We sell pool equipment through dealers, and their customers want a cleaner that works without the pool's own pump.
We need a corded robotic pool cleaner with a floating cable, a power supply and a caddy that carries it all.

1. Clean the floor, walls and steps of a pool up to 15 x 6 m and 5 m deep in one 3-hour cycle. The supply stands 3 m from the water, at the middle of a long side.
2. Move at least 14 m3/h of water, keep back fine sand (60 micron) and hold 1 litre of dirt. The owner empties it without tools, and is told when the filter is full.
3. Run from a 115 V, 60 Hz earthed outlet, rated 180 W, with no more than 30 V DC in the water.
4. Supply to IP54; everything in the water tight at 5 m.
5. Live in chlorinated water and sun, at 5 to 40 °C.
6. Robot within 480 x 480 x 300 mm and 10 kg drained. Robot, supply and caddy together at most 17 kg without the cable.
7. Owners haul the robot in by its cable: it must stand a 400 N pull.
8. One person wheels the loaded caddy through a 700 mm gate, with the grip 900 to 1,100 mm up, and tips it back 40° without losing anything.
9. A dealer renews whatever wears against the pool's floor, with hand tools.
10. 20,000 sets a year, at a works cost of 320 dollars or less.

The maker is a mid-sized appliance firm with moulding, machining, sheet-metal and assembly shops. Local suppliers offer castings, extrusions, pressings, rubber, foam, wire goods, circuit boards, motors and cable sets.

The designer's answer:

**What the pool asks of the robot**

1. *Ground to cover.* At the limit the floor is 90 m2 and the walls 42 x 5 = 210 m2. Even at the tracks' 11.9 m/min, slower than the brush rims' 16, a 306 mm brush sweeps 0.306 x 11.9 x 180 = 655 m2 in three hours, about two passes. That allows an unplanned path, without navigation.

2. *Cable.* From the supply to a far corner is √(7.5² + 9²) = 11.7 m, plus 5 m down: 16.7 m. I take 18.3 m of 2 x 1.5 mm2. Its 0.43 ohm drops 2.7 V at 6.3 A, so 23 V at the supply leaves 20 V for the motors.

3. *Hardest pull.* Under water the robot weighs only about 6 N. The hard case is a shallow step where it stands drained: 98 N x 0.5 friction = 49 N at the brush rims. Through the track's ratio that is 49 x 45.9 x 26.4 / 34.0 = 1.7 N m at the drive pulley.

**One drive for two tracks**

4. *Tracks, not wheels.* The belly is only 13 mm above the tracks' underside, so four wheels would ground on a step's edge. Lugged tracks grip there. On flat floor the brushes and foam rings stand about 4 mm proud and carry the robot.

5. *One gearmotor.* Two would steer properly. But a second motor, seal and bridge work against the cost aim. One 3 N m gearmotor drives one track, and both brush rollers carry the torque to the other. The robot turns by pulsing its pump and by leaving walls askew.

6. *Track tension.* At 3 N m the pull is 3 / 0.0264 = 114 N. The TPU track has no cords, and its guide wheels preload each strand by only about 46 N, so the slack side goes loose under full torque. Two shrouds on the frame keep its teeth in the pulley, and sockets in the side panels keep the rollers in their notches.

7. *Roller bearings.* The acetal caps turn directly in the ABS frame, wetted by the pool. Both strands pull on a roller, so its 14 x 7.7 mm journal takes at most 2 x 114 N at the rated torque, or 2.1 MPa, and twice that at the drive's peak of 6 N m. Ball bearings there would add cost, but it isn't shown that the ABS notches outlast sandy water: a wear test must settle whether they need bushes. The two pulleys do get bearings, with acetal rings and glass balls.

8. *Loose drive pin.* A stainless hexagon pin joins gearmotor and pulley with play, so the shaft need not line up exactly with the frame.

**Moving water and keeping the dirt**

9. *Pump.* An upright 75 W motor turns a 67 mm, 45 mm pitch impeller at 2,800 rpm. Without slip that would move about 26 m3/h; I expect 16. The jet, 4.4 L/s at 1.2 m/s, presses the robot down with 5.3 N.

10. *Filter from below.* A basket lifted out of the top would have to share the middle with the pump and motor box. I put two filter housings beside the box, on a lid that comes off below with the dirt inside. Four pleated 50 micron panels slide out to be rinsed. The housings hold about 1.2 L between their panels. Rubber flaps shut the inlets when the pump stops.

11. *Hand latches.* Two raked hooks catch by 2.5 mm, so a load draws them in. Two ribs 40 mm deep stiffen the lid from latch to latch when the robot is lifted full of water.

**Keeping 5 m of water out**

12. *One dry box.* Both motors and the board share a glass-filled PP box with a nitrile gasket and 14 screws outside the seal. At 5 m the water presses the lid on with 83 x 251 mm x 0.049 MPa = 1,020 N, so depth helps the gasket.

13. *Shaft seals.* Magnetic couplings would not wear, but they cost magnets and room. I use twin-lip seals, one on the drive and two on the pump, in bronze motor noses that also carry heat to the water.

14. *Trim.* Closed-cell floats sit high under the shell, the larger over the gearmotor, whose weight would tip the robot as it sinks. The climbing rings must be open-cell foam, which soaks full and lifts nothing.

**Cable, boards and supply**

15. *Cable pull.* An anchor moulded on the lead takes the pull to the motor box, a wire coil eases the bend above it, and a swivel lets twist out. Two floats are to hold the cable up, more than 5 m from the robot; the model still has them close to it.

16. *Sensing.* Two tilt switches find walls, and the drive's current finds a jam. Other obstacles it hardly shows: under water the rims slip at (6 + 5.3) x 0.5 = 5.7 N, or 0.2 N m at the drive pulley. So the board must also reverse by time, which has to be added. The pump's current shows a full filter, which the robot reports by three short breaks that light a lamp on the supply. No signal wires are needed.

17. *Plugs.* The drive plug has 5 mm pitch and the pump plug beside it 3.96 mm, so they cannot be swapped. The supply board does the same for module and robot.

**A caddy that must tip without spilling**

18. *Post.* Tipping the load takes about 45 N at the grip. The aluminium post bends under 1 mm; the same section in PP, some fifty times softer, would bend about 35 mm.

19. *Load under tilt.* The robot stands on four pads with its brushes clear of the base, and leans back on the post, which its rear brush all but touches. A 70 mm wall, about as high as the supply's centre of mass, holds the supply.

**Making it at 20,000 a year**

- Nearly every shaped piece is moulded: ASA outside for the sun, ABS for frame and lid, acetal where parts rub, PP for the caddy. Walls are mostly 2.5 to 3 mm, with draft.
- The frame needs a slide for each side wall, because its wheel posts and roller forks point outward.
- The roller tubes are sawn PVC pipe, the axle turned bar, the post a sawn and drilled extrusion. None needs a mould.
- The inlet flaps are die-cut and staked on the lid. The filter frames are moulded round their pleats.
- Motors, seals, bearings, supply module, cable, swivel and fasteners are bought.

**Putting it together, and taking it apart**

1. Fit socket, motors, O-rings, nuts and shaft seals to the box, then board and lid. Test with air; add the impeller.
2. Screw the unit into the frame. Button in the drain diaphragms and set the rollers in their forks.
3. Lay each track under its shrouds, then slide in the pulley and tension with the guide wheels. With the pulley first, its flange would bar the track.
4. Plug in and anchor the cable. Add the floats, shell, impeller cover, side panels and round covers.
5. Build the filter on its lid and latch it in from below.
6. Build caddy and supply; load them. Last, clamp the floats on the cable and wire the swivel.

For a new track, remove the round cover, side panel, guide wheels and pulley. The brush is a mat buttoned round its tube, but the foam rings round it are closed. For a new brush both tracks come off, the roller is drawn out of its forks, caps and collars slide off its ends, and the rings are worked off over the brush's soft end fins.

**Check against the brief**

- Reach: met, 18.3 m against 16.7 m.
- Cleaning in 3 hours, steps included: to be tested. Steering by pump pulses is the price of one drive.
- Walls: missed on paper. Near the surface the cable floats no longer help, and 6 N held by 5.3 N of jet needs friction of 1.1, less any suction under the lid. At the 14 m3/h asked, the jet falls to 5.3 x (14 / 16)² = 4.1 N and, at the 0.5 I count on for the steps, holds 2.0 N. So the floats under the shell must lift about 4.5 N more, which leaves 1.5 N to hold, and room must be found for them, about 0.54 L of foam. Near the robot, the cable's two floats would then lift 2 N against those 1.5 N and keep it from sinking, so they must sit more than 5 m from it. There they no longer help to level the robot from the cable's entry, 93 mm toward the drive, so the new foam must also make up 2 x 93 = 186 N mm on that side. The robot's trim, its weight in the water and its climbing are to be tested after that.
- Flow: 16 m3/h expected, to be tested.
- Filter: volume and emptying met, about 1.2 L, by hand, with a full-filter lamp. Fine sand is to be tested: the media is 50 micron, but the panels seat without seals, and only the stream closes the 0.2 mm of play in their channels. If sand gets past, their frames need a sealing lip.
- Outlet and power: not shown at the outlet. Running takes 6.3 A x 23 V = 145 W at the supply's output, which keeps to 180 W only if the module is at least 145 / 180 = 81% efficient; its maker must confirm that. With the drive at its peak the current is 7.9 A, about 182 W at the output and, at 81%, 225 W at the outlet: over the rating for a moment, though inside the supply's 8 A limit. The rating is for steady running, and the robot backs off from a jam, so the drive keeps this peak.
- Voltage: met, 23 V against 30 V.
- IP54, tightness at 5 m, water, sun and temperature: to be tested. The shaft seals will wear; their life must be measured, and a date for renewing them set from it.
- Robot size: met, 412 x 404 x 252 mm, or 277 mm high over the wire coil at the cable, against 480 x 480 x 300 mm.
- Mass: estimated at 9 kg for the robot and 15 kg for the set; to be weighed.
- 400 N cable pull: to be tested. The anchor is rated 500 N, but the swivel, the anchor's screws and the motor box are in the same path. The swivel has no rated pull yet; one for 400 N must be specified.
- Gate and grip: met, about 535 mm wide with the cable hung against 700 mm, grip about 1 m up against 0.9 to 1.1 m.
- 40° tilt: not shown. Post and wall stop robot and supply from sliding back, but where their weight then falls, and what keeps the hung cable on its saddle, must be worked out.
- Dealer service: met, with a screwdriver.
- 20,000 a year: moulding suits it, but the press hours are still to be worked out; the filter frames alone are 80,000.
- Cost: not costed; it must be added up against the 320 dollars before release. One drive, plain roller bearings and stock pipe serve it.

The corner guards, on one side only, lie behind the brushes and do not steer the robot at a flat wall. There is no separate stop button; the supply's key stops the robot.

The model below still has the old floats under the shell, and the cable's two close to the robot. I hold back its release for both: larger floats need room under the shell, and for the cable's two it has to be worked out where they lie, and what holds them, when the cable hangs coiled on the caddy.

design.py (build123d, millimetres) builds the pieces and their assembly, and ends with product, the parts list, where each made piece names the folder of its shop programs. Its other words: bodies: what moves as one, the first standing still; joins: how the copies of a body hold; joints: a tree, each at 0 in the pose drawn; couples: gears, screws, belts and cables; springs: their two ends; cables: drawn only; order: each copy with the way it comes from, and how far; show: about six seconds of the product at work; limbs: a latch, tab or flap that bends as part of its piece; carries: the load of its use; yearly: how many are made in a year; spec: the ratings, loads, sizes and flows of such a product; turn: leaves its place by turning; drives: what moves each axis. Part 1 of 3:

FILE: design.py
"""Corded robotic pool cleaner, with its floating cable, power supply and caddy."""
import math
from functools import cache

from build123d import *


DRAFT, SLIGHT, TAPER = 1.0, 0.5, 0.7            # degrees: walls; ribs and seats; bosses and bores
WALL, THIN, SEAM = 3.0, 2.5, 0.1                # the seam between frame and shell draws about 3 % of the flow
LIFT = 91                                       # the tracks above the floor, on the caddy
CLEAR, PILOT, WELL = 5.4, 4.0, 10.4             # holes for 4.8 screws for plastics
SMALL_CLEAR, SMALL_PILOT, SMALL_WELL = 4.0, 2.9, 7.6    # and for 3.5 screws
BOSS, SMALL_BOSS = 10, 8

# Robot. X is travel, Z is counted from the tracks' underside, a name in _Y is a distance from the middle.
PITCH, TRACK_TEETH, TEETH_A_LUG = 6.9, 135, 3
BAND, TOOTH, LUG = 2.6, 2.8, 6.0                # TPU of Shore 50 D: the rated 114 N stretch the band 2.7 %
TRACK_Y, TRACK_W = 162, 23
PULLEY_TEETH, CAP_TEETH = 24, 31
PULLEY_R, CAP_R = (n * PITCH / math.tau for n in (PULLEY_TEETH, CAP_TEETH))
PULLEY_Z, PULLEY_HUB = 130, 22
GUIDE_X, GUIDE_Z, GUIDE_R, POST_D = 66, 120, 27.5, 26
TRACK_STRETCH = 4.5                             # the guide wheels stand that far into the track as moulded: 1.1 % of stretch, about 46 N
SHROUD_R, SHROUD_ARC = PULLEY_R + BAND / 2 + LUG + 0.9, (22, 58)    # two shrouds over the lugs keep the teeth in the pulley
ROLLER_X, ROLLER_Z = 160, CAP_R + BAND / 2 + LUG
DRUM_Y, FLANGE_Y = TRACK_Y - 0.5, TRACK_Y + TRACK_W + 0.5
JOURNAL_D, HEAD_D, HEAD_Y = 14, 19, 196
TUBE_D, TUBE_WALL, KEY_W, KEY_L = 50, 2.4, 8, 14
BRUSH_R, BRUSH_Y, SLEEVE_R, FIN, FIN_ROWS, FLAGS = 45, 153, 27.5, 1.6, 16, 20
MAT, RING_BORE, RING_Y, RING_W = 3, 53, 121, 22         # the rings are stretched on, to a radius of 45.9
DOVETAILS, MAT_SEAM = range(-140, 141, 20), 0.8         # they button the mat shut
BEARING_Y, BEARING_BORE, BEARING_D, BEARING_W = 189, 15, 32, 9      # size 6002

FRAME_X, FRAME_Y, FRAME_IN_Y, FRAME_TOP = 108, 158, 154.2, 167
LID_Z, LEDGE_Z = 13, 16
FORK_Y, FORK_TOP, FORK_LOW, GUSSET_X = 188, 64, 24, 123
DRAIN_X, DRAIN_Z, PANEL_SCREW_X, PANEL_SCREW_Z = 82, 39, 40, 46
LATCH_W, LATCH_Y, LATCH_Z, LATCH_TAPER = 27, 139, 60, 3     # the face and the top of its keeper
LATCH_CATCH, LATCH_RAKE = 2.5, 8                # the hook is raked back, so that a load draws it in
SPINE_X, SPINE_TOP, LID_RIBS = 19, 56, range(-100, 101, 50)

SHELL_Y, SHELL_Z = 171, 110                     # the barrel's ends and the middle of its ellipses
SHELL_MID, SHELL_END = (126, 116), (103.8, 114.3)   # half width and height of those ellipses
APRON_X, APRON_Z, APRON_TIP_X, APRON_TIP_Y, APRON_SLOPE, APRON_T = 106, 125, 180, 189, 0.44, 3.3
APRON_SCREWS, APRON_SEAT = [(x, y) for x in (-135, 135) for y in (-150, 150)], 102
BAR_Y, BAR_Z, BAR_L, BAR_W, BAR_H, BAR_SCREW_X = 132, 227, 136, 18, 20, 45
BAR_ARCH, BAR_ARCH_R = 5, 480                   # the seam between rib and bar rises toward its middle
HATCH = [(68, -68, 30), (72, 30, 90), (34, 104, 34)]    # half of the impeller cover
HATCH_SCREWS, HATCH_SEAT = [(-58, 0), (58, 0)], 204
DUCT_R, DUCT_Z, GRILLE_Z, SPOKES = 34.5, 177, 213, 10
ENTRY_Y, CABLE_D, LEAD_D = 93, 12, 8
COVER_Z, COVER_R, COVER_Y, COVER_SEAT = 122, 99, 202, 186
COVER_SCREW_X, COVER_SCREW_Z = 59, 179
PANEL_X, PANEL_Y, PANEL_LOW, RECESS_Y = 193, 198, 17, 192
GUARD_X, GUARD_Y, GUARD_Z, GUARD_W = 185, 196.5, 37, 23

BOX_X, BOX_Y, BOX_Z, BOX_WALL = 41, 125, 80, 3.5    # the motor box at its gasket face
BOX_LOW, BOX_HIGH, BOX_FLANGE, BOX_LID = 120, 153.5, 4, 4
BOX_SCREWS = [(x, y) for x in (-48.5, 48.5) for y in range(-125, 126, 50)] + [(0, -131), (0, 131)]
SEATS = [(x, y) for x in (-40, 40) for y in (-146, 146)]
GEARBOX, GEARBOX_Y, GEARBOX_Z = 60, 120, 117
NOSE_D, NOSE_L, NOSE_CORD, NOSE_NUT = 25, 16, 2, 32     # each motor hangs on its threaded nose, M25 x 1.5, which takes its heat to the water
GLAND_D, GLAND_DEPTH = 28, 2.7                  # room for the O-ring round a nose
TANG, TANG_D, TANG_Y, TANG_L = 6.35, 9, 139, 12
PIN_AF, PIN_L, PIN_LEAD = 14.287, 46, 0.8       # 9/16 inch hexagon bar
PUMP_D, PUMP_L, PUMP_Z, PUMP_PEG_X = 63, 88, 156, 22
SEAL_D, SEAL_W = 19, 7
IMPELLER_Z, IMPELLER_R, IMPELLER_H, BLADES, BLADE_PITCH, BLADE_SPAN = 178, 33.5, 16, 3, 45, 100
SOCKET_Y, SOCKET_Z, SOCKET_RING, SOCKET_CORD, SOCKET_GROOVE = -78, 134, 22, 2, 1.5
ANCHOR_X, ANCHOR_Z, ANCHOR_FOOT, ANCHOR_TOP = 27, 168, 5, 222.4
ELBOW_R, ELBOW_Z, ELBOW_REACH, ELBOW_TURN = 24, 179, 30, -45     # the lead's bend inside the anchor
BOARD_L, BOARD_W, BOARD_T, BOARD_Y, BOARD_Z = 76, 62, 1.6, -78, 106
BOARD_HOLES = [(x, y) for x in (-26.5, 26.5) for y in (-33.5, 33.5)]
PLUG_PITCH, WIDE_PLUG_PITCH = 3.96, 5           # JST VH; the drive and the supply's module have JST NV, so that no lead fits the header beside its own
FOAM_X, FOAM_Y, FOAM_Z, FOAM_LEG_Y, FOAM_ARM_Y, FOAM_ARM_Z = 54, 108, 96, 116, 80, 154

FILTER_X, FILTER_GAP, FILTER_LEAN, FILTER_FOOT, FILTER_TOP = 78.5, 15.5, 3, 16.3, 131
FILTER_L, FILTER_H, FILTER_T, FILTER_RIM, FILTER_LIP = 240, 120, 9, 4, 2.8
CHANNEL, CHANNEL_WALL, CHANNEL_PLAY = 5, 2, 0.2
BUTTON_Y, BUTTON_Z, BUTTON_R, BUTTON_W, BUTTON_PIVOT = 67, 143, 18.5, 11, 6.2
BUTTON_SPRING, BUTTON_KEY, NIB = 1.5, 1.8, 0.5
INLET_Y, INLET_L, INLET_W, INLET_TOP = 55, 115, 22, 36
FLAP_T, FLAP_ROOT, FLAP_PEG, FLAP_PEGS = 1.2, 4, 3.2, [(8.5, y) for y in (-48, -16, 16, 48)]
FLOAT_L, FLOAT_D, FLOAT_WALL, FLOAT_SCREW, FLOAT_BORE, FLOAT_CORE = 116, 68, 2.2, 19, CABLE_D - 0.8, 44
COIL_WIRE, COIL_PITCH, COIL_TURNS, COIL_Z = 1.4, 6.5, 8, 216

# Caddy. Housing, post, head and supply are counted along the post, which leans forward.
LEAN, POST_X = 9.5, -250
POST = [(46, -10, 3), (46, 5, 5), (33, 22, 14)]         # half of its section: across, forward, radius
POST_WALL, POST_BACK, POST_FOOT, POST_TOP = 2, 5, 110, 700
POST_SCREWS = [(y, z) for z in (170, 320) for y in (-34, 34)]
HEAD_BOLTS = [(-24, 676), (24, 676)]
AXLE_X, AXLE_D, AXLE_Y, CLIP_Y, CLIP_D, CLIP_T = -312, 12.7, 212, 207.3, 28, 0.4
WHEEL_R, WHEEL_Y, WHEEL_W, HUB_R, HUB_POCKETS = 89, 221, 43, 67, 6
HOUSING = [(174, -10, 0), (170, 150, 200), (154, 308, 45), (0, 374, 260)]
HOUSING_FLOOR, HOUSING_BACK, HOUSING_FACE, TOE_X, SHELF_Z, SHELF_LIP = 34, -124, -22, 78, 134, 6
RAIL_Y, RAIL_Z, RAIL_LEAN, RAIL_RIBS = 88, 204, 10, (-66, -22, 22, 66)      # the wall behind the supply
FLOOR_SCREWS = [(x, y) for x in (-340, -250) for y in (-88, 88)]
DRIVER_D = 10                                   # holes in the shelf over those screws; they drain it too
BASE_REAR, BASE_FRONT, BASE_TOP, BASE_Y, SLOT_Y = -163, 195, 72, 216, 61
TONGUE_Y, TAIL_Y, TAIL_X, TAIL_W, TAIL_Z, KEEL_Z = 110, 173, -354, 32, 16, 7
PADS = [(x, y) for x in (-78, 78) for y in (-116, 116)]
HANDLE_X, HANDLE_Z, HANDLE_T, HANDLE_LEAN, SPIGOT_DEPTH = -149, 790, 17, 8, 50
HANDLE = [(0, 785, 300), (180, 808, 50), (214, 850, 50), (190, 994, 45), (0, 1016, 1200)]
HANDLE_GAP = [(172, 864, 36), (153, 969, 16), (0, 984, 1200)]
HANDLE_SCREWS = [(-186, 856), (186, 856), (-166, 974), (166, 974), (0, 995)]
NECK_BOLTS, HANGER_BOLTS = [(y, z) for z in (807, 833) for y in (-38, 38)], [(-110, 832), (110, 832)]
HANGER_Z, HANGER_TOP, HANGER_Y, HANGER_FRONT = 821, 846, 150, 68
SADDLE_SCREWS = [(-108, 0), (-45, 0)]
SUPPLY = [(125, 0, 8), (125, 154, 16), (104, 184, 30), (0, 216, 170)]
SUPPLY_X, SUPPLY_FRONT, SUPPLY_BACK, SUPPLY_DRAFT, LAP, LAP_WALL = -52, 70, 22, 1.5, 3, 1.15
SUPPLY_SLOPE = [(110, 78), (166, 32), (174, 14)]        # height and depth
SUPPLY_SCREWS, GRIP_SCREWS = [(y, z) for y in (-104, 104) for z in (16, 72)], [(-68, 181), (68, 181)]
MODULE_SCREWS, OUTLET_AT, GLAND_AT, KEYPAD_Z = [(y, z) for z in (34, 90) for y in (-86, 86)], (111, 48), (111, 30), 142
TIMER_L, TIMER_W, TIMER_Z, SUPPLY_SEAT = 72, 40, 135, 6      # the supply's board
TIMER_HOLES = [(x, y) for x in (-31.5, 31.5) for y in (-15.5, 15.5)]

SIDE = Plane.XZ                                 # x, z, and outward on the near side
CUT, COMMON = Mode.SUBTRACT, Mode.INTERSECT


def tan(degrees):
    return math.tan(math.radians(degrees))


def polar(radius, degrees):
    return radius * math.cos(math.radians(degrees)), radius * math.sin(math.radians(degrees))


def both(half):
    """A whole outline from its right half."""
    return [*half, *((-p[0], *p[1:]) for p in reversed(half) if p[0])]


def oblong(u0, u1, v0, v1, radius=0):
    return [(u0, v0, radius), (u1, v0, radius), (u1, v1, radius), (u0, v1, radius)]


def centred(length, width, radius=0, u=0, v=0):
    return oblong(u - length / 2, u + length / 2, v - width / 2, v + width / 2, radius)


def outline(corners, plane=Plane.XY, grow=0.0):
    """A sketch through corners (u, v, radius), grown outward on all sides."""
    spots = [Vector(c[0], c[1]) for c in corners]
    hand = math.copysign(1, sum(a.cross(b).Z for a, b in zip(spots, spots[1:] + spots[:1])))
    runs = []
    for k, spot in enumerate(spots):
        come, go = (spot - spots[k - 1]).normalized(), (spots[(k + 1) % len(spots)] - spot).normalized()
        turn = math.atan2(come.cross(go).Z, come.dot(go))
        left = Vector(-come.Y - go.Y, come.X + go.X).normalized()
        spot -= left * (hand * grow / math.cos(turn / 2))
        if len(corners[k]) > 2 and corners[k][2]:
            radius = max(corners[k][2] + grow * hand * math.copysign(1, turn), 0.4)
            back = radius * abs(math.tan(turn / 2))
            runs.append([spot - come * back, spot + left * math.copysign(radius / math.cos(turn / 2) - radius, turn), spot + go * back])
        else:
            runs.append([spot])
    edges = []
    for run, following in zip(runs, runs[1:] + runs[:1]):
        edges += [Edge.make_three_point_arc(*run)] if len(run) > 1 else []
        edges.append(Edge.make_line(run[-1], following[0]))
    return plane * Face(Wire(edges))


def slab(corners, plane, start, end, grow=0.0, mode=Mode.ADD):
    """The outline extruded between two heights over its plane."""
    return extrude(outline(corners, plane.offset(start), grow), end - start, dir=plane.z_dir, mode=mode)


def stack(plane, sections, mode=Mode.ADD):
    """A ruled loft through (height, corners, grow)."""
    return loft([outline(corners, plane.offset(height), grow) for height, corners, grow in sections], ruled=True, mode=mode)


def prism(corners, plane, start, end, draft=DRAFT, grow=0.0, mode=Mode.ADD):
    """The outline extruded with draft: it narrows toward its end."""
    return stack(plane, [(start, corners, grow), (end, corners, grow - abs(end - start) * tan(draft))], mode)


def turned(corners, plane=Plane.XY, mode=Mode.ADD):
    """The profile (radius, height) revolved about the plane's normal."""
    return revolve(plane * outline(corners, Plane.XZ), Axis(plane.origin, plane.z_dir), mode=mode)


def pegs(spots, plane, start, end, d, draft=TAPER, mode=Mode.ADD):
    """Round bosses, or holes, of diameter d at their start, narrowing toward their end."""
    length, foot = abs(end - start), (Align.CENTER, Align.CENTER, Align.MIN)
    with Locations(*(plane.location * Location((u, v, start), (180 * (end < start), 0, 0)) for u, v in spots)):
        if draft:
            Cone(d / 2, d / 2 - length * tan(draft), length, align=foot, mode=mode)
        else:
            Cylinder(d / 2, length, align=foot, mode=mode)


def blend(part, planes, radius):
    """Rounds the part's edges that lie in those planes."""
    fillet([edge for plane in planes for edge in part.edges() if all(abs(plane.to_local_coords(edge @ k).Z) < 0.001 for k in (0, 0.5, 1))], radius)


def place(origin, up=(0, 0, 1), along=None):
    return Plane(origin, x_dir=along, z_dir=up).location


MIDDLE = [(0, 0)]


# ---------------------------------------------------------------- the robot's outside

def apron_z(x):
    return APRON_Z - APRON_SLOPE * (x - APRON_X)


def barrel_size(y, inset):
    """Half width and height of the crown's section."""
    return [mid + (end - mid) * (y / SHELL_Y) ** 2 - inset for mid, end in zip(SHELL_MID, SHELL_END)]


@cache
def barrel(inset, past=0.0):
    """The shell's crown: half ellipses that swell toward the middle."""
    sections = []
    for share in (-1, -0.5, 0, 0.5, 1):
        y = share * (SHELL_Y + past)
        wide, high = barrel_size(y, inset)
        arch = Edge.make_spline([Vector(wide * u, y, SHELL_Z + high * v) for u, v in (polar(1, 15 * k) for k in range(13))],
                                [Vector(0, 0, high * math.pi / 12), Vector(0, 0, -high * math.pi / 12)], parameters=list(range(13)), scale=False)
        sections.append(Face(Wire([arch, Edge.make_line(arch @ 1, arch @ 0)])))
    with BuildPart() as crown:
        loft(sections)
    return crown.part


def under_aprons(drop, reach=APRON_TIP_X + 10):
    """Section of all that lies that far under the aprons' top."""
    return both([(reach, 40), (reach, apron_z(reach) - drop), (90, apron_z(90) - drop)])


APRON_PLAN = both([(APRON_X, -SHELL_Y), (APRON_TIP_X, -APRON_TIP_Y), (APRON_TIP_X, APRON_TIP_Y), (APRON_X, SHELL_Y)])
COVER_SCREWS = [(x, COVER_SCREW_Z) for x in (-COVER_SCREW_X, COVER_SCREW_X)]
BAR_SCREWS = [(x, y) for y in (-BAR_Y, BAR_Y) for x in (-BAR_SCREW_X, BAR_SCREW_X)]


def under_arch(top, mode=Mode.ADD):
    """All that lies under the arch of a top bar's seam."""
    pegs([(0, top - BAR_ARCH_R)], SIDE, -200, 200, 2 * BAR_ARCH_R, 0, mode)


def bar_ribs(inset):
    """The two raised ribs that carry the top bars."""
    with BuildPart() as ribs:
        for y in (-BAR_Y, BAR_Y):
            prism(centred(BAR_L + 1, BAR_W + 1, 7, 0, y), Plane.XY, BAR_Z - inset, 185, -7, -inset)
            prism(centred(BAR_L + 1, BAR_W + 1, 7, 0, y), Plane.XY, BAR_Z - inset, BAR_Z + BAR_ARCH + 1, 7, -inset)
        under_arch(BAR_Z + BAR_ARCH - inset, COMMON)
    return ribs.part


def make_shell():
    with BuildPart() as hatch_pad:              # the wall steps inward under the impeller cover
        slab(both(HATCH), Plane.XY, 180, 240, WALL)
        add(barrel(WALL + THIN), mode=CUT)
        pegs(HATCH_SCREWS, Plane.XY, HATCH_SEAT - THIN, 220, 17, -DRAFT)
        pegs(HATCH_SCREWS, Plane.XY, HATCH_SEAT, HATCH_SEAT - 14, SMALL_BOSS)
    with BuildPart() as room:
        add(barrel(WALL, 2))
        add(bar_ribs(THIN))
        pegs(BAR_SCREWS, Plane.XY, BAR_Z - 0.5, BAR_Z + 3, SMALL_BOSS, -DRAFT, CUT)
        add(hatch_pad.part, mode=CUT)
        for way in (-1, 1):                     # end walls behind the grips
            slab([(way * (SHELL_Y - 2.4), FRAME_TOP - 2), (way * (SHELL_Y - 3.6), 230), (way * 180, 230), (way * 180, FRAME_TOP - 2)], Plane.YZ, -120, 120, mode=CUT)
        slab(under_aprons(APRON_T), SIDE, -200, 200)
        pegs(APRON_SCREWS, Plane.XY, APRON_SEAT, 114, WELL + 4, -DRAFT, CUT)
    with BuildPart() as recess:
        prism(both(HATCH), Plane.XY, 195, 240, -DRAFT)
        add(barrel(THIN), mode=CUT)
    with BuildPart() as shell:
        slab(under_aprons(0)[1:-1] + [(-APRON_TIP_X - 10, 50), (APRON_TIP_X + 10, 50)], SIDE, -195, 195)
        slab(APRON_PLAN, Plane.XY, 40, 140, mode=COMMON)
        add(barrel(0))
        fillet([edge for edge in shell.edges().filter_by(GeomType.BSPLINE) if SHELL_Z + 3 < edge.center().Z < APRON_Z and edge.length > 2 * SHELL_Y], 8)     # the crown blends into the aprons
        add(bar_ribs(0))
        add(room.part, mode=CUT)
        add(recess.part, mode=CUT)
        pegs(MIDDLE, Plane.XY, 230, 200, 98, DRAFT, CUT)                            # opening for the duct
        prism(oblong(-10, 10, 30, ENTRY_Y + 10, 8), Plane.XY, 230, 200, mode=CUT)   # and for the cable's anchor
        pegs(HATCH_SCREWS, Plane.XY, HATCH_SEAT, 222, SMALL_WELL + 5, -DRAFT, CUT)
        pegs(HATCH_SCREWS, Plane.XY, HATCH_SEAT, HATCH_SEAT - 12, SMALL_PILOT, mode=CUT)
        pegs(APRON_SCREWS, Plane.XY, APRON_SEAT + THIN, 120, WELL, -DRAFT, CUT)
        pegs(APRON_SCREWS, Plane.XY, APRON_SEAT, 120, CLEAR, 0, CUT)
        pegs(BAR_SCREWS, Plane.XY, BAR_Z - 0.5, BAR_Z + 4, SMALL_CLEAR, 0, CUT)
        for way in (-1, 1):                     # bosses for the round covers
            pegs(COVER_SCREWS, SIDE, way * SHELL_Y, way * COVER_SEAT, BOSS)
            pegs(COVER_SCREWS, SIDE, way * COVER_SEAT, way * SHELL_Y, PILOT, mode=CUT)
    return shell.part


def make_impeller_cover():
    with BuildPart() as room:
        add(barrel(THIN))
        turned([(0, DUCT_Z), (DUCT_R + 2.2, DUCT_Z), (DUCT_R + 3, GRILLE_Z + 1), (47, 221.5), (47.2, 230), (0, 230)], mode=CUT)
        pegs(HATCH_SCREWS, Plane.XY, HATCH_SEAT, 222, SMALL_WELL + 4.4, -DRAFT, CUT)
    with BuildPart() as spoke:
        prism(oblong(3, DUCT_R + 1, -0.9, 0.9), Plane.XY, GRILLE_Z, GRILLE_Z + 4, 2)
    with BuildPart() as cover:
        prism(both(HATCH), Plane.XY, DUCT_Z - 5, 240, 0.1, -0.4)
        add(barrel(0), mode=COMMON)
        add(room.part, mode=CUT)
        turned([(0, DUCT_Z - 1), (DUCT_R + 0.5, DUCT_Z - 1), (DUCT_R, GRILLE_Z), (DUCT_R + 0.2, GRILLE_Z + 4.5), (47, 227.5), (0, 227.5)], mode=CUT)
        turned([(0, GRILLE_Z), (4.2, GRILLE_Z), (3.8, GRILLE_Z + 4.4), (0, GRILLE_Z + 4.4)])
        turned([(22.6, GRILLE_Z), (24.4, GRILLE_Z), (24.2, GRILLE_Z + 4.4), (22.8, GRILLE_Z + 4.4)])
        with PolarLocations(0, SPOKES):
            add(spoke.part)
        slab(oblong(-8, 8, ENTRY_Y - 8, ENTRY_Y + 30, 7.5), Plane.XY, 200, 230, mode=CUT)   # notch for the cable
        pegs(HATCH_SCREWS, Plane.XY, HATCH_SEAT + THIN, 222, SMALL_WELL, -DRAFT, CUT)
        pegs(HATCH_SCREWS, Plane.XY, HATCH_SEAT, 222, SMALL_CLEAR, 0, CUT)
    return cover.part


def make_top_bar():
    plan, screws = centred(BAR_L, BAR_W, 6.5), [(-BAR_SCREW_X, 0), (BAR_SCREW_X, 0)]
    with BuildPart() as bar:
        stack(Plane.XY, [(0, plan, 0), (1.5, plan, -0.03), (BAR_H, plan, -2.4)])
        fillet(bar.edges().group_by(Axis.Z)[-1], 1)
        prism(plan, Plane.XY, 0, BAR_H - 7.5, 7, -2.2, CUT)
        prism(centred(BAR_L - 10, 6.4, 3), Plane.XY, BAR_H, BAR_H - 5, 3, mode=CUT)
        pegs(screws, Plane.XY, BAR_H - 7, 0, SMALL_BOSS - 1)
        pegs(screws, Plane.XY, 0, 13, SMALL_PILOT, mode=CUT)
        under_arch(BAR_ARCH, CUT)
    return bar.part


# Side pieces lie in the plane of the side: x along the robot, y up, z the distance from the middle.

def panel_top(x, out):
    """The panel's shoulder falls away from the apron's edge."""
    return APRON_Z - 0.44 * (out - SHELL_Y) - 0.335 * (x - APRON_X)


def panel_form(inset, guarded):
    notch_x = GUARD_X - GUARD_W / 2 - 0.6

    def corner(back):
        """The lower corner: notched for a guard, or round."""
        low, tip = PANEL_LOW + 3 + back, PANEL_X - back
        return [(notch_x - back, low, 2), (notch_x - back, GUARD_Z + 0.6 + back, 1), (tip, GUARD_Z + 0.6 + back, 2)] if guarded else [(tip, low, 27 - back)]

    def face(out):
        return both([(123, PANEL_LOW), (126, PANEL_LOW + 3), *corner(0), (PANEL_X, panel_top(PANEL_X, out), 40), (85, panel_top(85, out))])
    dome = [(127, PANEL_LOW + 4, 8), *corner(1), (PANEL_X - 1, 94, 39), (108, 94, 39), (108, 40, 35)]
    with BuildPart() as form:
        stack(Plane.XY, [(SHELL_Y - 3 - inset, face(SHELL_Y - 3 - inset), 0.6 - inset), (PANEL_Y - inset, face(PANEL_Y - inset), -inset)])
        for way in (-1, 1):
            prism([(way * u, v, r) for u, v, r in dome], Plane.XY, PANEL_Y - inset, COVER_Y - inset, 45 - 6 * inset, -inset)
        if inset:                               # under the round cover the recess's wall is the lower wall
            prism(oblong(-38, 38, PANEL_LOW - 4, PANEL_LOW + 14), Plane.XY, FORK_Y - 2, PANEL_Y - inset, 3, -inset)
        pegs([(0, COVER_Z)], Plane.XY, RECESS_Y - inset, COVER_Y, 2 * (COVER_R + 1 + inset), -DRAFT, CUT)
    return form.part


PANEL_RIM = both([(230, 150), (230, APRON_TIP_Y + 0.4), (APRON_TIP_X, APRON_TIP_Y + 0.4), (APRON_X, SHELL_Y + 0.4)])
PANEL_SCREWS = [(x, PANEL_SCREW_Z) for x in (-PANEL_SCREW_X, PANEL_SCREW_X)]
ROLLERS = [(-ROLLER_X, ROLLER_Z), (ROLLER_X, ROLLER_Z)]
GUIDES = [(-GUIDE_X, GUIDE_Z), (GUIDE_X, GUIDE_Z)]
GUARD_TONGUES = [[(x + u, GUARD_Z + v) for u, v in both([(5.4, -15.5), (6.8, -11), (6, -11), (6, 1.5)])] for x in (-GUARD_X, GUARD_X)]      # barbed


def panel_inboard(mode=Mode.ADD):
    """All that lies inboard of the panel's rim: the aprons above, the track below."""
    slab(PANEL_RIM, Plane.XZ, -170, 20, mode=mode)
    slab([(-20, 150), (-20, FORK_Y), (84, FORK_Y), (86, 150)], Plane.YZ, -230, 230, mode=mode)
    pegs([(0, COVER_Z)], Plane.XY, RECESS_Y - THIN, 150, 2 * (COVER_R + 3.8), -DRAFT, mode)


def panel_drains():
    for x, low in ((-102, THIN + 0.3), (0, 1.2), (102, THIN + 0.3)):
        slab(oblong(x - 5, x + 5, PANEL_LOW + low, PANEL_LOW + low + 2.2), Plane.XY, RECESS_Y + 2, COVER_Y, mode=CUT)


def make_side_panel(guarded=True):
    with BuildPart() as sockets:                # they keep the rollers in their notches
        pegs(ROLLERS, Plane.XY, HEAD_Y, COVER_Y, HEAD_D + 4.4, -TAPER)
        pegs(ROLLERS, Plane.XY, HEAD_Y, COVER_Y, HEAD_D + 1, mode=CUT)
    with BuildPart() as room:
        add(panel_form(THIN, guarded))
        add(sockets.part, mode=CUT)
        for x, z in ROLLERS:                    # room for a cap's head
            turned([(0, HEAD_Y - 1), (HEAD_D / 2 + 0.45, HEAD_Y - 1), (HEAD_D / 2 + 0.4, HEAD_Y + 1.3), (HEAD_D / 2 - 1.3, HEAD_Y + 3), (0, HEAD_Y + 3)], Plane((x, z, 0)))
        for v in (64, 78):                      # ribs in the domes
            for way in (-1, 1):
                prism(centred(126 - v, 1.6, 0, way * 153, v), Plane.XY, COVER_Y, HEAD_Y + 1, mode=CUT)
    with BuildPart() as panel:
        add(panel_form(0, guarded))
        add(room.part, mode=CUT)
        panel_inboard(CUT)
        slab(both([(30, 54, 40), (70, 92), (COVER_R - 6, 92), (COVER_R + 0.6, COVER_Z - 8), (COVER_R + 0.9, 140)]), Plane.XY, 180, RECESS_Y + 1, mode=CUT)
        for tongue in GUARD_TONGUES * guarded:
            prism(tongue, Plane.XY, GUARD_Y - THIN / 2, GUARD_Y + THIN / 2)
        pegs(PANEL_SCREWS, Plane.XY, 180, RECESS_Y, CLEAR, 0, CUT)
        panel_drains()
    return panel.part


def make_plain_side_panel():
    """The far side has no guards."""
    return make_side_panel(guarded=False)


COVER_GRIP = both([(55, 170 - COVER_Z, 8), (30, 203 - COVER_Z, 44)])
COVER_HOLES = [(x, z - COVER_Z) for x, z in COVER_SCREWS + GUIDES]


def grip_funnel(wall, end, mode=Mode.ADD):
    """The grip's chamfered opening, with that much wall round it."""
    stack(Plane.XY, [(COVER_Y - wall * 0.4, COVER_GRIP, 2 + wall), (COVER_Y - 3.5 - wall * 0.4, COVER_GRIP, wall - 1.5), (end, COVER_GRIP, wall - 2.5)], mode)


def make_round_cover():
    rim, hub = SHELL_Y + 0.3, [(0, PULLEY_Z - COVER_Z)]
    with BuildPart() as cover:
        turned([(0, COVER_Y), (COVER_R - 10, COVER_Y, 2), (COVER_R, COVER_Y - 7, 2), (COVER_R + 0.06, RECESS_Y - 0.5), (COVER_R + 3, rim), (COVER_R + 0.5, rim),
                (COVER_R - 2.3, COVER_Y - 8.3), (COVER_R - 10.8, COVER_Y - THIN), (0, COVER_Y - THIN)])
        slab([(-110, 160), (-110, RECESS_Y + 0.2), (-3, RECESS_Y + 0.2), (-1, 160)], Plane.YZ, -110, 110, mode=CUT)     # the lower half lies in the panel
        grip_funnel(THIN, rim + 0.3)
        pegs(COVER_HOLES[2:], Plane.XY, COVER_Y - 1, COVER_SEAT, POST_D + 5.4)                  # sockets on the frame's posts
        pegs(COVER_HOLES[2:], Plane.XY, COVER_SEAT, COVER_Y - THIN, POST_D + 0.6, mode=CUT)
        pegs(COVER_HOLES, Plane.XY, COVER_Y - 1, COVER_SEAT, WELL + 4.4)
        pegs(hub, Plane.XY, COVER_Y - 1, BEARING_Y, BEARING_D + 4.6)                            # slip seat for a 6002 bearing, which the pulley shuts in
        pegs(hub, Plane.XY, BEARING_Y, BEARING_Y + BEARING_W, BEARING_D + 0.3, 0.6, CUT)
        pegs(hub, Plane.XY, BEARING_Y, COVER_Y - THIN, BEARING_D - 4, 0, CUT)
        grip_funnel(0, rim, CUT)
        pegs(COVER_HOLES, Plane.XY, COVER_Y, COVER_SEAT + WALL, WELL, mode=CUT)
        pegs(COVER_HOLES, Plane.XY, COVER_SEAT, COVER_Y, CLEAR, 0, CUT)
    return cover.part


def make_corner_guard():
    with BuildPart() as slot:                   # it snaps over the tongue's barbs
        slab(both([(6.1, 0), (6, -10.8), (6.9, -10.8), (6, -16.5)]), SIDE, -3, 3)
        prism(centred(20, THIN - 0.1), Plane.XY, 0, -16.5, SLIGHT, mode=COMMON)
    with BuildPart() as guard:
        slab(both([(0, -21), (8.5, -40), (10.3, -40), (10.6, -19), (GUARD_W / 2, 0)]), SIDE, -7, 7)
        stack(Plane.XY, [(0, centred(GUARD_W + 2, 11, 2), 0), (-18, centred(GUARD_W + 2, 10, 2), 0), (-41, centred(GUARD_W + 2, 3, 1), 0)], COMMON)
        add(slot.part, mode=CUT)
    return guard.part


def float_form(inset):
    with BuildPart() as form:
        with BuildSketch():
            Ellipse(FLOAT_L / 2 - inset, FLOAT_D / 2 - inset)
            split(bisect_by=Plane.ZX)
        revolve(axis=Axis.X, revolution_arc=180)
    return form.part


FLOAT_VENTS = [(way * x, side * y) for way in (-1, 1) for side in (-1, 1) for x, y in ((16, 20), (40, 13))]


def make_cable_float():
    """One half of a float; two alike are screwed together, and squeeze the cable."""
    well, boss = [(0, FLOAT_SCREW)], [(0, -FLOAT_SCREW)]
    with BuildPart() as room:
        add(float_form(FLOAT_WALL))
        pegs(well, Plane.XY, 0, FLOAT_D, SMALL_WELL + 3.6, -DRAFT, CUT)
        pegs(boss, Plane.XY, 0, FLOAT_D, SMALL_BOSS - 1, -DRAFT, CUT)
    with BuildPart() as seams:                  # a line from each window to the seam
        for x, y in FLOAT_VENTS:
            slab(oblong(x - 0.6, x + 0.6, y, math.copysign(FLOAT_D, y)), Plane.XY, 0, FLOAT_D)
        add(float_form(0.5), mode=CUT)
    with BuildPart() as half:
        add(float_form(0))
        add(room.part, mode=CUT)
        pegs(MIDDLE, Plane.YZ, -FLOAT_L, FLOAT_L, FLOAT_BORE, 0, CUT)
        add(seams.part, mode=CUT)
        for x, y in FLOAT_VENTS:
            slab(centred(3.5, 5, 0.5, x, y), Plane.XY, 0, FLOAT_D, mode=CUT)
        pegs(well, Plane.XY, THIN, FLOAT_D, SMALL_WELL, -DRAFT, CUT)
        pegs(well, Plane.XY, 0, THIN, SMALL_CLEAR, 0, CUT)
        pegs(boss, Plane.XY, 0, 24, SMALL_PILOT, mode=CUT)
    return half.part


def make_float_core():
    """The float's halves let water in; two of these lift 1 N"""
    with BuildPart() as core:
        add(float_form(FLOAT_WALL + 0.3))
        prism(centred(FLOAT_CORE, 2 * FLOAT_D), Plane.XY, 0, FLOAT_D, 2, mode=COMMON)
        pegs(MIDDLE, Plane.YZ, -FLOAT_L, FLOAT_L, FLOAT_BORE, 0, CUT)
        for way in (-1, 1):                     # notches for the bosses
            prism(oblong(-6, 6, way * (FLOAT_SCREW - 6), way * FLOAT_D, 5.9), Plane.XY, 0, FLOAT_D, -DRAFT, mode=CUT)
    return core.part


COIL_R = (CABLE_D - 0.4 + COIL_WIRE) / 2        # it grips the cable
COIL_BENDS = [(2, 2), (COIL_TURNS, COIL_PITCH)]     # turns and pitch
COIL_TOP = COIL_Z + sum(turns * pitch for turns, pitch in COIL_BENDS)


def make_strain_relief():
    """Threaded on from the lead's free end before the swivel is wired; its close turns are pressed into the anchor"""
    points = [Vector(COIL_R, 0)]
    for turns, pitch in COIL_BENDS:
        for _ in range(16 * turns):
            points.append(Vector(*polar(COIL_R, 22.5 * len(points)), points[-1].Z + pitch / 16))
    with BuildPart() as coil:
        with BuildLine() as wire:
            Spline(points)
        with BuildSketch(Plane(wire.line @ 0, z_dir=wire.line % 0)):
            Circle(COIL_WIRE / 2)
        sweep(is_frenet=True)
    return coil.part


# ---------------------------------------------------------------- tracks and rollers

def track_runs():
    """The track's pitch line, clockwise from the pulley's top: arcs (length, centre, radius, heading) and straights."""
    guide = -(GUIDE_R - TRACK_STRETCH + LUG + BAND / 2)
    wheels = [((0, PULLEY_Z), PULLEY_R), (GUIDES[1], guide), (ROLLERS[1], CAP_R), (ROLLERS[0], CAP_R), (GUIDES[0], guide), ((0, PULLEY_Z), PULLEY_R)]
    runs, heading = [], 0.0
    for (centre, radius), (ahead, other) in zip(wheels, wheels[1:]):
        dx, dz = ahead[0] - centre[0], ahead[1] - centre[1]
        leave = math.atan2(dz, dx) + math.asin((other - radius) / math.hypot(dx, dz))
        runs.append((abs(radius) * (math.copysign(1, radius) * (heading - leave) % math.tau), centre, radius, heading, True))
        runs.append((math.sqrt(dx * dx + dz * dz - (other - radius) ** 2), centre, radius, leave, False))
        heading = leave
    return [*runs, (PULLEY_R * (heading % math.tau), (0, PULLEY_Z), PULLEY_R, heading, True)]


TRACK_RUNS = track_runs()
TRACK_LENGTH = sum(run[0] for run in TRACK_RUNS)


def track_point(teeth, ahead=0.0, out=0.0):
    """The point that many teeth and millimetres along the track, and that far outside its pitch line."""
    s = (teeth * TRACK_LENGTH / TRACK_TEETH + ahead) % TRACK_LENGTH
    for length, (x, z), radius, heading, bent in TRACK_RUNS:
        if s <= length:
            break
        s -= length
    heading, s = (heading - s / radius, 0) if bent else (heading, s)
    return Vector(x - (radius + out) * math.sin(heading) + s * math.cos(heading), z + (radius + out) * math.cos(heading) + s * math.sin(heading))


def track_edge(step, base, tip, foot, height):
    """One toothed edge of the track."""
    edges = []
    for k in range(0, TRACK_TEETH, step):
        spots = [track_point(k, -base, foot), track_point(k, -tip, foot + height), track_point(k, tip, foot + height), track_point(k, base, foot)]
        land = [spots[-1], track_point(k + step / 2, 0, foot), track_point(k + step, -base, foot)]
        edges += [Edge.make_line(a, b) for a, b in zip(spots, spots[1:])]
        edges.append(Edge.make_three_point_arc(*land) if (land[1] - (land[0] + land[2]) / 2).length > 0.02 else Edge.make_line(land[0], land[2]))
    return Wire(edges)


def make_track():
    with BuildPart() as track:
        loop = Face(track_edge(TEETH_A_LUG, 4.5, 1.6, BAND / 2, LUG), [track_edge(1, 1.7, 1.0, -BAND / 2, -TOOTH)])
        extrude(loop, TRACK_W, dir=(0, 0, 1))
    return track.part


def toothed(teeth, radius):
    """Outline of a wheel for the track, with a gap on the x axis."""
    tip, root = radius - BAND / 2, radius - BAND / 2 - TOOTH - 0.2
    return [polar(r, 360 * k / teeth + math.degrees(half / radius)) for k in range(teeth) for r, half in ((tip, -2.2), (root, -1.4), (root, 1.4), (tip, 2.2))]


def hexagon(across):
    return [polar(across / math.sqrt(3), 60 * k) for k in range(6)]


def make_pulley():
    rim, stub = PULLEY_R - BAND / 2 - TOOTH - 2.6, BEARING_BORE / 2 - 0.08
    with BuildPart() as web:
        prism(oblong(PULLEY_HUB / 2 - 1, rim + 0.5, -0.9, 0.9), Plane.XY, FLANGE_Y, DRUM_Y, SLIGHT)
    with BuildPart() as pulley:
        prism(toothed(PULLEY_TEETH, PULLEY_R), Plane.XY, FLANGE_Y, DRUM_Y, SLIGHT)
        pegs(MIDDLE, Plane.XY, DRUM_Y, FLANGE_Y, 2 * rim, mode=CUT)
        turned([(0, FRAME_Y - 4), (PULLEY_HUB / 2 - 0.6, FRAME_Y - 4), (PULLEY_HUB / 2, FRAME_Y - 3.4), (PULLEY_HUB / 2 + 0.5, FLANGE_Y), (PULLEY_R + 3, FLANGE_Y),
                (PULLEY_R + 3, FLANGE_Y + 2), (9.6, FLANGE_Y + 2), (9.6, BEARING_Y), (stub, BEARING_Y), (stub, BEARING_Y + 8),
                (BEARING_BORE / 2 - 0.5, BEARING_Y + 8.5), (4.8, BEARING_Y + 8.5), (4.6, FLANGE_Y + 2), (0, FLANGE_Y + 2)])
        with PolarLocations(0, 6):
            add(web.part)
        prism(hexagon(PIN_AF + 0.7), Plane.XY, FRAME_Y - 4, FLANGE_Y, SLIGHT, mode=CUT)
        prism(hexagon(PIN_AF + 1.8), Plane.XY, FRAME_Y - 4, FRAME_Y - 2.8, 30, mode=CUT)
    return pulley.part


def make_guide_wheel():
    bore, web = POST_D / 2 + 0.2, (DRUM_Y + FLANGE_Y) / 2
    with BuildPart() as wheel:
        turned([(bore + 0.5, DRUM_Y), (bore + 2.4, DRUM_Y), (bore + 2.6, web - 1.2), (GUIDE_R - 2.4, web - 1.2), (GUIDE_R - 2.2, DRUM_Y), (GUIDE_R - 0.12, DRUM_Y), (GUIDE_R, web),
                (GUIDE_R - 0.12, FLANGE_Y), (GUIDE_R - 2.2, FLANGE_Y), (GUIDE_R - 2.4, web + 1.2), (bore + 2.6, web + 1.2), (bore + 2.4, FLANGE_Y),
                (bore + 0.5, FLANGE_Y), (bore, FLANGE_Y - 0.5), (bore - 0.11, web), (bore, DRUM_Y + 0.5)])
    return wheel.part


CAP_VENTS = [polar(15, turn) for turn in range(45, 360, 90)]


def make_roller_cap():
    """A keyed slip fit in the tube; the frame's forks keep it there."""
    plug, rim = TUBE_D / 2 - TUBE_WALL, CAP_R - BAND / 2 - TOOTH - 2.6
    with BuildPart() as web:
        prism(oblong(plug - 1, rim + 0.5, -0.9, 0.9), Plane.XY, FLANGE_Y, DRUM_Y, SLIGHT)
    with BuildPart() as cap:
        prism(toothed(CAP_TEETH, CAP_R), Plane.XY, FLANGE_Y, DRUM_Y, SLIGHT)
        pegs(MIDDLE, Plane.XY, DRUM_Y, FLANGE_Y, 2 * rim, mode=CUT)
        turned([(plug - 2.3, DRUM_Y - 22), (plug - 0.9, DRUM_Y - 22), (plug - 0.36, DRUM_Y - 21), (plug + 0.08, FLANGE_Y), (CAP_R + 2, FLANGE_Y),
                (CAP_R + 2, FLANGE_Y + 2), (JOURNAL_D / 2, FLANGE_Y + 2), (JOURNAL_D / 2, HEAD_Y), (HEAD_D / 2, HEAD_Y), (HEAD_D / 2, HEAD_Y + 1), (HEAD_D / 2 - 1.5, HEAD_Y + THIN),
                (3.9, HEAD_Y + THIN), (4.1, FLANGE_Y - 0.5), (plug - 2.9, FLANGE_Y - 0.5)])
        with PolarLocations(0, 6, 30):
            add(web.part)
        prism(oblong(plug - 1, TUBE_D / 2, -KEY_W / 2 - 0.05, KEY_W / 2 + 0.05), Plane.XY, FLANGE_Y, DRUM_Y - KEY_L + KEY_W / 2, SLIGHT)    # key
        pegs(CAP_VENTS, Plane.XY, FLANGE_Y - 1, FLANGE_Y + 2, 7, mode=CUT)      # the tube floods and drains at once
    return cap.part


def make_roller_tube():
    with BuildPart() as tube:
        with BuildSketch(Plane.YZ):
            Circle(TUBE_D / 2)
            Circle(TUBE_D / 2 - TUBE_WALL, mode=CUT)
        extrude(amount=DRUM_Y, both=True)
        with BuildSketch():                     # a notch for each cap's key
            with Locations((-DRUM_Y, 0), (DRUM_Y, 0)):
                SlotOverall(2 * KEY_L, KEY_W)
        extrude(amount=TUBE_D, mode=CUT)
    return tube.part


def make_roller_collar():
    bore = TUBE_D / 2
    with BuildPart() as collar:
        turned([(bore + 0.1, BRUSH_Y), (bore + 2.2, BRUSH_Y), (bore + 2.4, DRUM_Y - THIN), (CAP_R + 2, DRUM_Y - THIN), (CAP_R + 2, DRUM_Y), (bore + 0.2, DRUM_Y)])
    return collar.part


def brush_row():
    """One row of slit fins, along z and standing on x."""
    span, root, slit = RING_Y - 0.5, SLEEVE_R - 1, BRUSH_R - 8
    step = 2 * span / FLAGS
    comb = [(span, root), (-span, root)]
    for k in range(FLAGS):
        start, (first, last) = k * step - span, (0, 2.5) if k < FLAGS / 2 else (2.5, 0)
        comb += [(start + 0.7, slit)] * (k > 0) + [(start + 0.9 * (k > 0), BRUSH_R - first), (start + step - 0.9 * (k < FLAGS - 1), BRUSH_R - last)] + [(start + step - 0.7, slit)] * (k < FLAGS - 1)
    with BuildPart() as row:
        slab(comb, Plane.ZX, -FIN / 2, FIN / 2)
        for way in (-1, 1):
            slab(oblong(way * (RING_Y + RING_W + 0.5), way * BRUSH_Y, root, BRUSH_R), Plane.ZX, -FIN / 2, FIN / 2)
        stack(Plane.YZ, [(root, centred(FIN, 400), 0), (BRUSH_R, centred(FIN - 0.5, 400), 0)], COMMON)
    return row.part


def make_brush():
    """A mat that is laid round the tube, also in the robot, and buttoned by its dovetails between two rows of fins."""
    def edge(gap):
        low, high, neck, head = 3.2 + gap, 7 + gap, 3.1 + 2.4 * gap, 6.9 + 2.4 * gap
        return [(low, -BRUSH_Y - 1), *((y, z + v) for z in DOVETAILS for y, v in ((low, -neck), (high, -head), (high, head), (low, neck))), (low, BRUSH_Y + 1)]
    with BuildPart() as brush:
        turned(oblong(SLEEVE_R - MAT, SLEEVE_R, -BRUSH_Y, BRUSH_Y))
        slab([*edge(-MAT_SEAM / 2), *reversed(edge(MAT_SEAM / 2))], Plane.YZ, 0, SLEEVE_R, mode=CUT)
        with PolarLocations(0, FIN_ROWS):
            add(brush_row())
    return brush.part


def make_climbing_ring():
    with BuildPart() as ring:
        with BuildSketch():
            Circle(BRUSH_R)
            Circle(RING_BORE / 2, mode=CUT)
        extrude(amount=RING_W)
    return ring.part


# ---------------------------------------------------------------- frame

def frame_inside(z):
    """Half the room between the side walls, which opens upward."""
    return FRAME_IN_Y + (z - LEDGE_Z) * tan(SLIGHT)


def under_apron(x):
    return x, apron_z(x) - APRON_T - SEAM


def under_crown(y):
    """Half the width of the frame's top."""
    wide, high = barrel_size(y, WALL + SEAM)
    return wide * math.sqrt(1 - ((FRAME_TOP - SHELL_Z) / high) ** 2)


KEEPER_Y = LATCH_Y + 0.45
HOOK_Y, RAKE_Y = KEEPER_Y + LATCH_CATCH, KEEPER_Y + LATCH_CATCH + 1


def keeper_z(y):
    """The keeper's top rises toward its edge."""
    return LATCH_Z + (RAKE_Y - y) * tan(LATCH_RAKE)

def keeper_room(mode=Mode.ADD):
    """The niche in which a finger reaches the latch."""
    rows = [(LID_Z, FRAME_IN_Y + 0.2, LATCH_Y - 2.8), (LATCH_Z - THIN, FRAME_IN_Y - 0.25, LATCH_Y)]
    stack(Plane.XY, [(z, centred(LATCH_W - 3 - 2 * (z - LID_Z) * tan(LATCH_TAPER), back - front, 0, 0, -(back + front) / 2), 0) for z, back, front in rows], mode)


DECK_X, DECK_Z = under_apron(146)
FRAME_END = [(FRAME_X, LID_Z), (FRAME_X + WALL, LID_Z), (FRAME_X + 4.2, 84), (DECK_X, DECK_Z), under_apron(DECK_X - 3.5), (FRAME_X + 1.2, 86)]    # end wall and the deck under the apron
DRAINS = [(-DRAIN_X, DRAIN_Z), (DRAIN_X, DRAIN_Z)]
PULLEY = [(0, PULLEY_Z)]


def fork_blade(way):
    """The blade that carries one end of a roller; its root is a box, open below."""
    root, face = FRAME_Y + 0.1, FORK_Y - 0.1
    plan = [(FRAME_X + 1, root), (GUSSET_X - 3, root, 2), (GUSSET_X, face), (ROLLER_X + 8.5, face), (ROLLER_X + 8.5, FORK_Y + 3.6), (FRAME_X, FORK_Y + 3.6), (FRAME_X, face - 1), (FRAME_X + 1, face - 2)]
    pocket = [(FRAME_X + 2.7, root + 2.8, 1), (GUSSET_X - 5.6, root + 2.8, 1), (GUSSET_X - 2.8, face, 1), (FRAME_X + 2.7, face, 1)]
    with BuildPart() as blade:
        prism([(way * x, -y, *r) for x, y, *r in plan], Plane.XY, FORK_TOP - 0.2, FORK_LOW, SLIGHT)
        prism([(way * x, -y, r) for x, y, r in pocket], Plane.XY, FORK_LOW, FORK_TOP - 3, SLIGHT, mode=CUT)
        slab([(-FRAME_Y, FORK_TOP - 0.2), (-FORK_Y - 4, FORK_TOP - 0.5), (-FORK_Y - 4, FORK_TOP), (-FRAME_Y, FORK_TOP)], Plane.YZ, -200, 200, mode=CUT)
    return blade.part


def make_frame():
    with BuildPart() as vent:
        with BuildSketch(SIDE.offset(FRAME_IN_Y - 1)):
            Circle(13)
            Rectangle(28, 2.6, mode=CUT)
            Rectangle(2.6, 28, mode=CUT)
            Circle(4.6, mode=CUT)
            Circle(2)
        extrude(amount=5)
    with BuildPart() as post:                   # a guide wheel turns on it, a cover screw goes into it
        turned([(POST_D / 2 - 2.2, COVER_SEAT + 3), (POST_D / 2 - 0.7, COVER_SEAT + 3), (POST_D / 2 - 0.24, COVER_SEAT + 2.5), (POST_D / 2, DRUM_Y - 0.4), (POST_D / 2 + 3, DRUM_Y - 0.4),
                (POST_D / 2 + 3.2, FRAME_Y - 1), (PILOT / 2 - 0.3, FRAME_Y - 1), (PILOT / 2, COVER_SEAT), (BOSS / 2 - 0.3, COVER_SEAT), (BOSS / 2, FRAME_Y), (POST_D / 2 - 2.6, FRAME_Y)], SIDE)
    with BuildPart() as shrouds:
        for way in (-1, 1):
            prism([(0, 0), *(polar(60, 90 + way * (90 - turn)) for turn in SHROUD_ARC)], SIDE, FRAME_Y - 1, FLANGE_Y, SLIGHT)
        turned([(SHROUD_R, FRAME_Y - 1), (SHROUD_R + 2.6, FRAME_Y - 1), (SHROUD_R + 2.3, FLANGE_Y), (SHROUD_R + 0.3, FLANGE_Y)], SIDE, COMMON)
    with BuildPart() as half:
        with BuildSketch(SIDE.offset(FRAME_IN_Y - 1)):      # the side wall follows crown and aprons
            with Locations((0, SHELL_Z)):
                Ellipse(*barrel_size(FRAME_Y, WALL + SEAM))
            add(outline(oblong(-DECK_X, DECK_X, SHELL_Z, FRAME_TOP)), mode=COMMON)
            add(outline(both([*FRAME_END[1:4], under_apron(100)])))
        extrude(amount=FRAME_Y - FRAME_IN_Y + 1)
        slab([(0, 0), (-frame_inside(0), 0), (-frame_inside(200), 200), (0, 200)], Plane.YZ, -150, 150, mode=CUT)
        for way in (-1, 1):
            slab([(way * x, z) for x, z in FRAME_END], SIDE, 0, FRAME_Y)
        stack(SIDE, [(y, centred(2 * under_crown(y), THIN, 0, 0, FRAME_TOP - THIN / 2), grow) for y, grow in ((FRAME_Y, 0), (SHELL_Y - 2.45 - SEAM, -0.1))])     # lip toward the shell's end wall
        with BuildPart(mode=Mode.PRIVATE) as ledge:                                                         # the bottom lid bears on it
            slab(oblong(-FRAME_X - 1, FRAME_X + 1, -FRAME_Y + 1, 0), Plane.XY, LEDGE_Z, LEDGE_Z + THIN)
            slab(oblong(-FRAME_X + 2, FRAME_X - 2, 3 - FRAME_IN_Y, 1), Plane.XY, LEDGE_Z, LEDGE_Z + THIN, mode=CUT)
        add(ledge.part)
        seats = [(x, y) for x, y in SEATS if y < 0]                                                         # for the motor box
        pegs(seats, Plane.XY, LEDGE_Z, BOX_Z, 12)
        for x, y in seats:
            prism(oblong(x - 1.5, x + 1.5, -FRAME_Y + 1, y - 3), Plane.XY, LEDGE_Z, BOX_Z - 2, SLIGHT)
        pegs(seats, Plane.XY, LEDGE_Z, BOX_Z - 19, 7.2, mode=CUT)
        pegs(seats, Plane.XY, BOX_Z, BOX_Z - 16, PILOT, mode=CUT)
        screws = [(x, y) for x, y in APRON_SCREWS if y < 0]
        pegs(screws, Plane.XY, APRON_SEAT, APRON_SEAT - 17, BOSS)
        for x, y in screws:                                                                                 # the deck steps down round the shell's boss
            prism(centred(7.6, 11, 0, x + math.copysign(5.8, x), y), Plane.XY, APRON_SEAT + 1.6, APRON_SEAT - 2.4)
        pegs(screws, Plane.XY, APRON_SEAT, 112, WELL + 4.8, -DRAFT, CUT)
        pegs(screws, Plane.XY, APRON_SEAT, APRON_SEAT - 15, PILOT, mode=CUT)
        outrigger = oblong(-FRAME_X - 2, FRAME_X + 2, LID_Z + 1, FORK_TOP)                                  # it passes through the track's loop
        stack(SIDE, [(FRAME_Y, both([(FRAME_X + 2, LID_Z + 1), (FRAME_X + 2.6, FORK_TOP)]), 0), (FORK_Y - 0.5, both([(FRAME_X + 2, LID_Z + 1.3), (FRAME_X + 2.6, FORK_TOP - 0.3)]), 0)])
        prism(outrigger, SIDE, FORK_Y, FRAME_Y, SLIGHT, -THIN, CUT)
        for way in (-1, 1):                                                                                 # forks for the rollers
            add(fork_blade(way))
            prism(oblong(way * (FRAME_X + 1), way * (ROLLER_X - 9), ROLLER_Z - 1.3, ROLLER_Z + 1.3), SIDE, FORK_Y + 3, FORK_Y + 6.6)
            prism(oblong(way * (ROLLER_X - 10.4), way * (ROLLER_X + 8), ROLLER_Z - 10.4, ROLLER_Z + 10.4, 5), SIDE, FORK_Y + 3, HEAD_Y - 0.4)     # a rim widens the notch
            notch = JOURNAL_D / 2 + 0.2
            slab(oblong(way * (ROLLER_X - notch), way * (ROLLER_X + 30), ROLLER_Z - notch, ROLLER_Z + notch, notch - 0.05), SIDE, FORK_Y - 1, HEAD_Y, mode=CUT)
        with Locations(*((x, 0, z) for x, z in GUIDES)):
            add(post.part)
        with Locations((0, 0, PULLEY_Z)):
            add(shrouds.part)
        pegs(PANEL_SCREWS, SIDE, FRAME_Y, RECESS_Y - THIN, BOSS)
        pegs(PANEL_SCREWS, SIDE, RECESS_Y - THIN, FRAME_Y, PILOT, mode=CUT)
        pegs(PULLEY, SIDE, FRAME_Y, DRUM_Y - 0.4, PULLEY_HUB + 9)                                           # collar for the pulley
        pegs(PULLEY, SIDE, DRUM_Y, FRAME_IN_Y, PULLEY_HUB + 0.65, mode=CUT)
        with Locations(*((x, 0, z) for x, z in DRAINS)):
            add(vent.part, mode=CUT)
        stack(Plane.XY, [(z, oblong(-wide, wide, 1 - FRAME_Y, -face), 0) for z, face in ((LEDGE_Z, LATCH_Y), (LATCH_Z, KEEPER_Y))     # keeper for the latch
                         for wide in [LATCH_W / 2 + 1 - (z - LID_Z) * tan(LATCH_TAPER)]])
        keeper_room(CUT)
        slab([(-KEEPER_Y, LATCH_Z - 1), (-KEEPER_Y, keeper_z(KEEPER_Y)), (-RAKE_Y, LATCH_Z), (-RAKE_Y, LATCH_Z - 1)], Plane.YZ, 4 - LATCH_W / 2, LATCH_W / 2 - 4)
    with BuildPart() as frame:
        add(half.part)
        mirror(about=Plane.XZ)
    return frame.part


def make_drain_diaphragm():
    with BuildPart() as diaphragm:              # its stud is buttoned through the frame's wall
        inner = frame_inside(DRAIN_Z) - FRAME_Y - 0.05
        turned([(0, 1.8), (5, 1.8), (16, 1.1), (16, 0), (2, 0), (2, inner), (2.7, inner), (1.2, inner - 3), (0, inner - 3)])
    return diaphragm.part


def float_hollows(top=BOX_HIGH + 1.5, mode=Mode.ADD):
    """An inner float straddles the motor box and the drive's nut and pin."""
    prism(oblong(-BOX_X - 1.2, BOX_X + 1.2, 0.4 - BOX_Y, -FOAM_Y + 10), Plane.XY, FOAM_Z - 1, top, SLIGHT, mode=mode)
    prism(oblong(-21, 21, -170, -FOAM_Y), Plane.XY, FOAM_Z - 1, PULLEY_Z + 21, mode=mode)


def filter_hollows(mode=Mode.ADD):
    for way in (-1, 1):
        prism(oblong(way * FOAM_X, way * 140, -FILTER_L / 2 - 6, 0), Plane.XY, FOAM_Z - 1, FOAM_ARM_Z, mode=mode)


FOAM_CROWN = [(98, FOAM_Z), (96.5, FOAM_ARM_Z), (86, 173), (72, 190), (54, 204.5), (30, 217), (0, 221)]


def make_inner_float():
    with BuildPart() as block:
        slab(both(FOAM_CROWN), SIDE, FOAM_Y, FRAME_IN_Y + 0.4)
        prism(oblong(-FOAM_X, FOAM_X, -FRAME_IN_Y - 0.4, -FOAM_LEG_Y, 4), Plane.XY, FOAM_Z, 222, SLIGHT, mode=COMMON)
        float_hollows(222, CUT)
    return block.part


def make_drive_float():
    """The larger float, over the gearmotor. The robot weighs 6 N in the water; less the lift of the cable's floats (2 N) and of 5 m of cable (0.5 N), it sinks level with 3.5 N"""
    with BuildPart() as block:
        slab(both(FOAM_CROWN), SIDE, FOAM_ARM_Y - 1, FRAME_IN_Y + 0.4)
        prism(oblong(-110, 110, -FRAME_IN_Y - 0.4, -FOAM_ARM_Y), Plane.XY, FOAM_Z, 222, SLIGHT, mode=COMMON)
        prism(oblong(-FOAM_X - 3, FOAM_X + 3, -FOAM_Y, 0), Plane.XY, FOAM_Z, 222, -SLIGHT, mode=CUT)        # bay for the cable
        float_hollows(mode=CUT)
        filter_hollows(CUT)
    return block.part


# ---------------------------------------------------------------- motor unit

BOX_PLAN, FLANGE_PLAN = centred(2 * BOX_X, 2 * BOX_Y, 8), centred(2 * BOX_X + 26, 2 * BOX_Y + 26, 8)
PUMP_PEGS, ANCHOR_SCREWS = [(-PUMP_PEG_X, 0), (PUMP_PEG_X, 0)], [(-ANCHOR_X, ENTRY_Y), (ANCHOR_X, ENTRY_Y)]
BOARD_SCREWS = [(x, BOARD_Y + y) for x, y in BOARD_HOLES]
BOX_FLUTES = [(0, way * (BOX_Y - BOX_WALL - 0.8)) for way in (-1, 1)]      # they core out the end screws' lugs
SEAL_Y, SEAL_Z = GEARBOX_Y + 4, PUMP_Z + BOX_WALL
NOSES = [(Plane((0, GEARBOX_Y, PULLEY_Z), x_dir=(-1, 0, 0), z_dir=(0, 1, 0)), SEAL_Y - GEARBOX_Y), (Plane.XY.offset(PUMP_Z), BOX_WALL)]      # a motor's face, and the wall before it


def box_form(inset):
    start = BOX_Z - inset
    grow = inset * (tan(DRAFT) - 1)
    with BuildPart() as form:
        prism(BOX_PLAN, Plane.XY, start, BOX_HIGH - inset, DRAFT, grow)
        prism([(60, -8), (BOX_X + 2, -8), (BOX_X - 2, -BOX_X, 34), (2 - BOX_X, -BOX_X, 34), (-BOX_X - 2, -8), (-60, -8), (-60, -140), (60, -140)], Plane.XY, BOX_LOW - inset, 160, -DRAFT, inset, CUT)
        for way in (-1, 1):                     # the walls step in beside the gearbox's square flange, and take its torque
            prism(oblong(way * (GEARBOX / 2 + 0.6 + BOX_WALL), way * 60, GEARBOX_Y - 11, 140), Plane.XY, 100 - inset, 160, -SLIGHT, inset, CUT)
        pegs(MIDDLE, Plane.XY, BOX_HIGH - 8, SEAL_Z - inset, PUMP_D + 10 - 2 * inset, DRAFT)
        pegs([(0, SOCKET_Y)], Plane.XY, BOX_LOW - 8, SOCKET_Z - inset, 43 - 2 * inset, DRAFT)
    return form.part
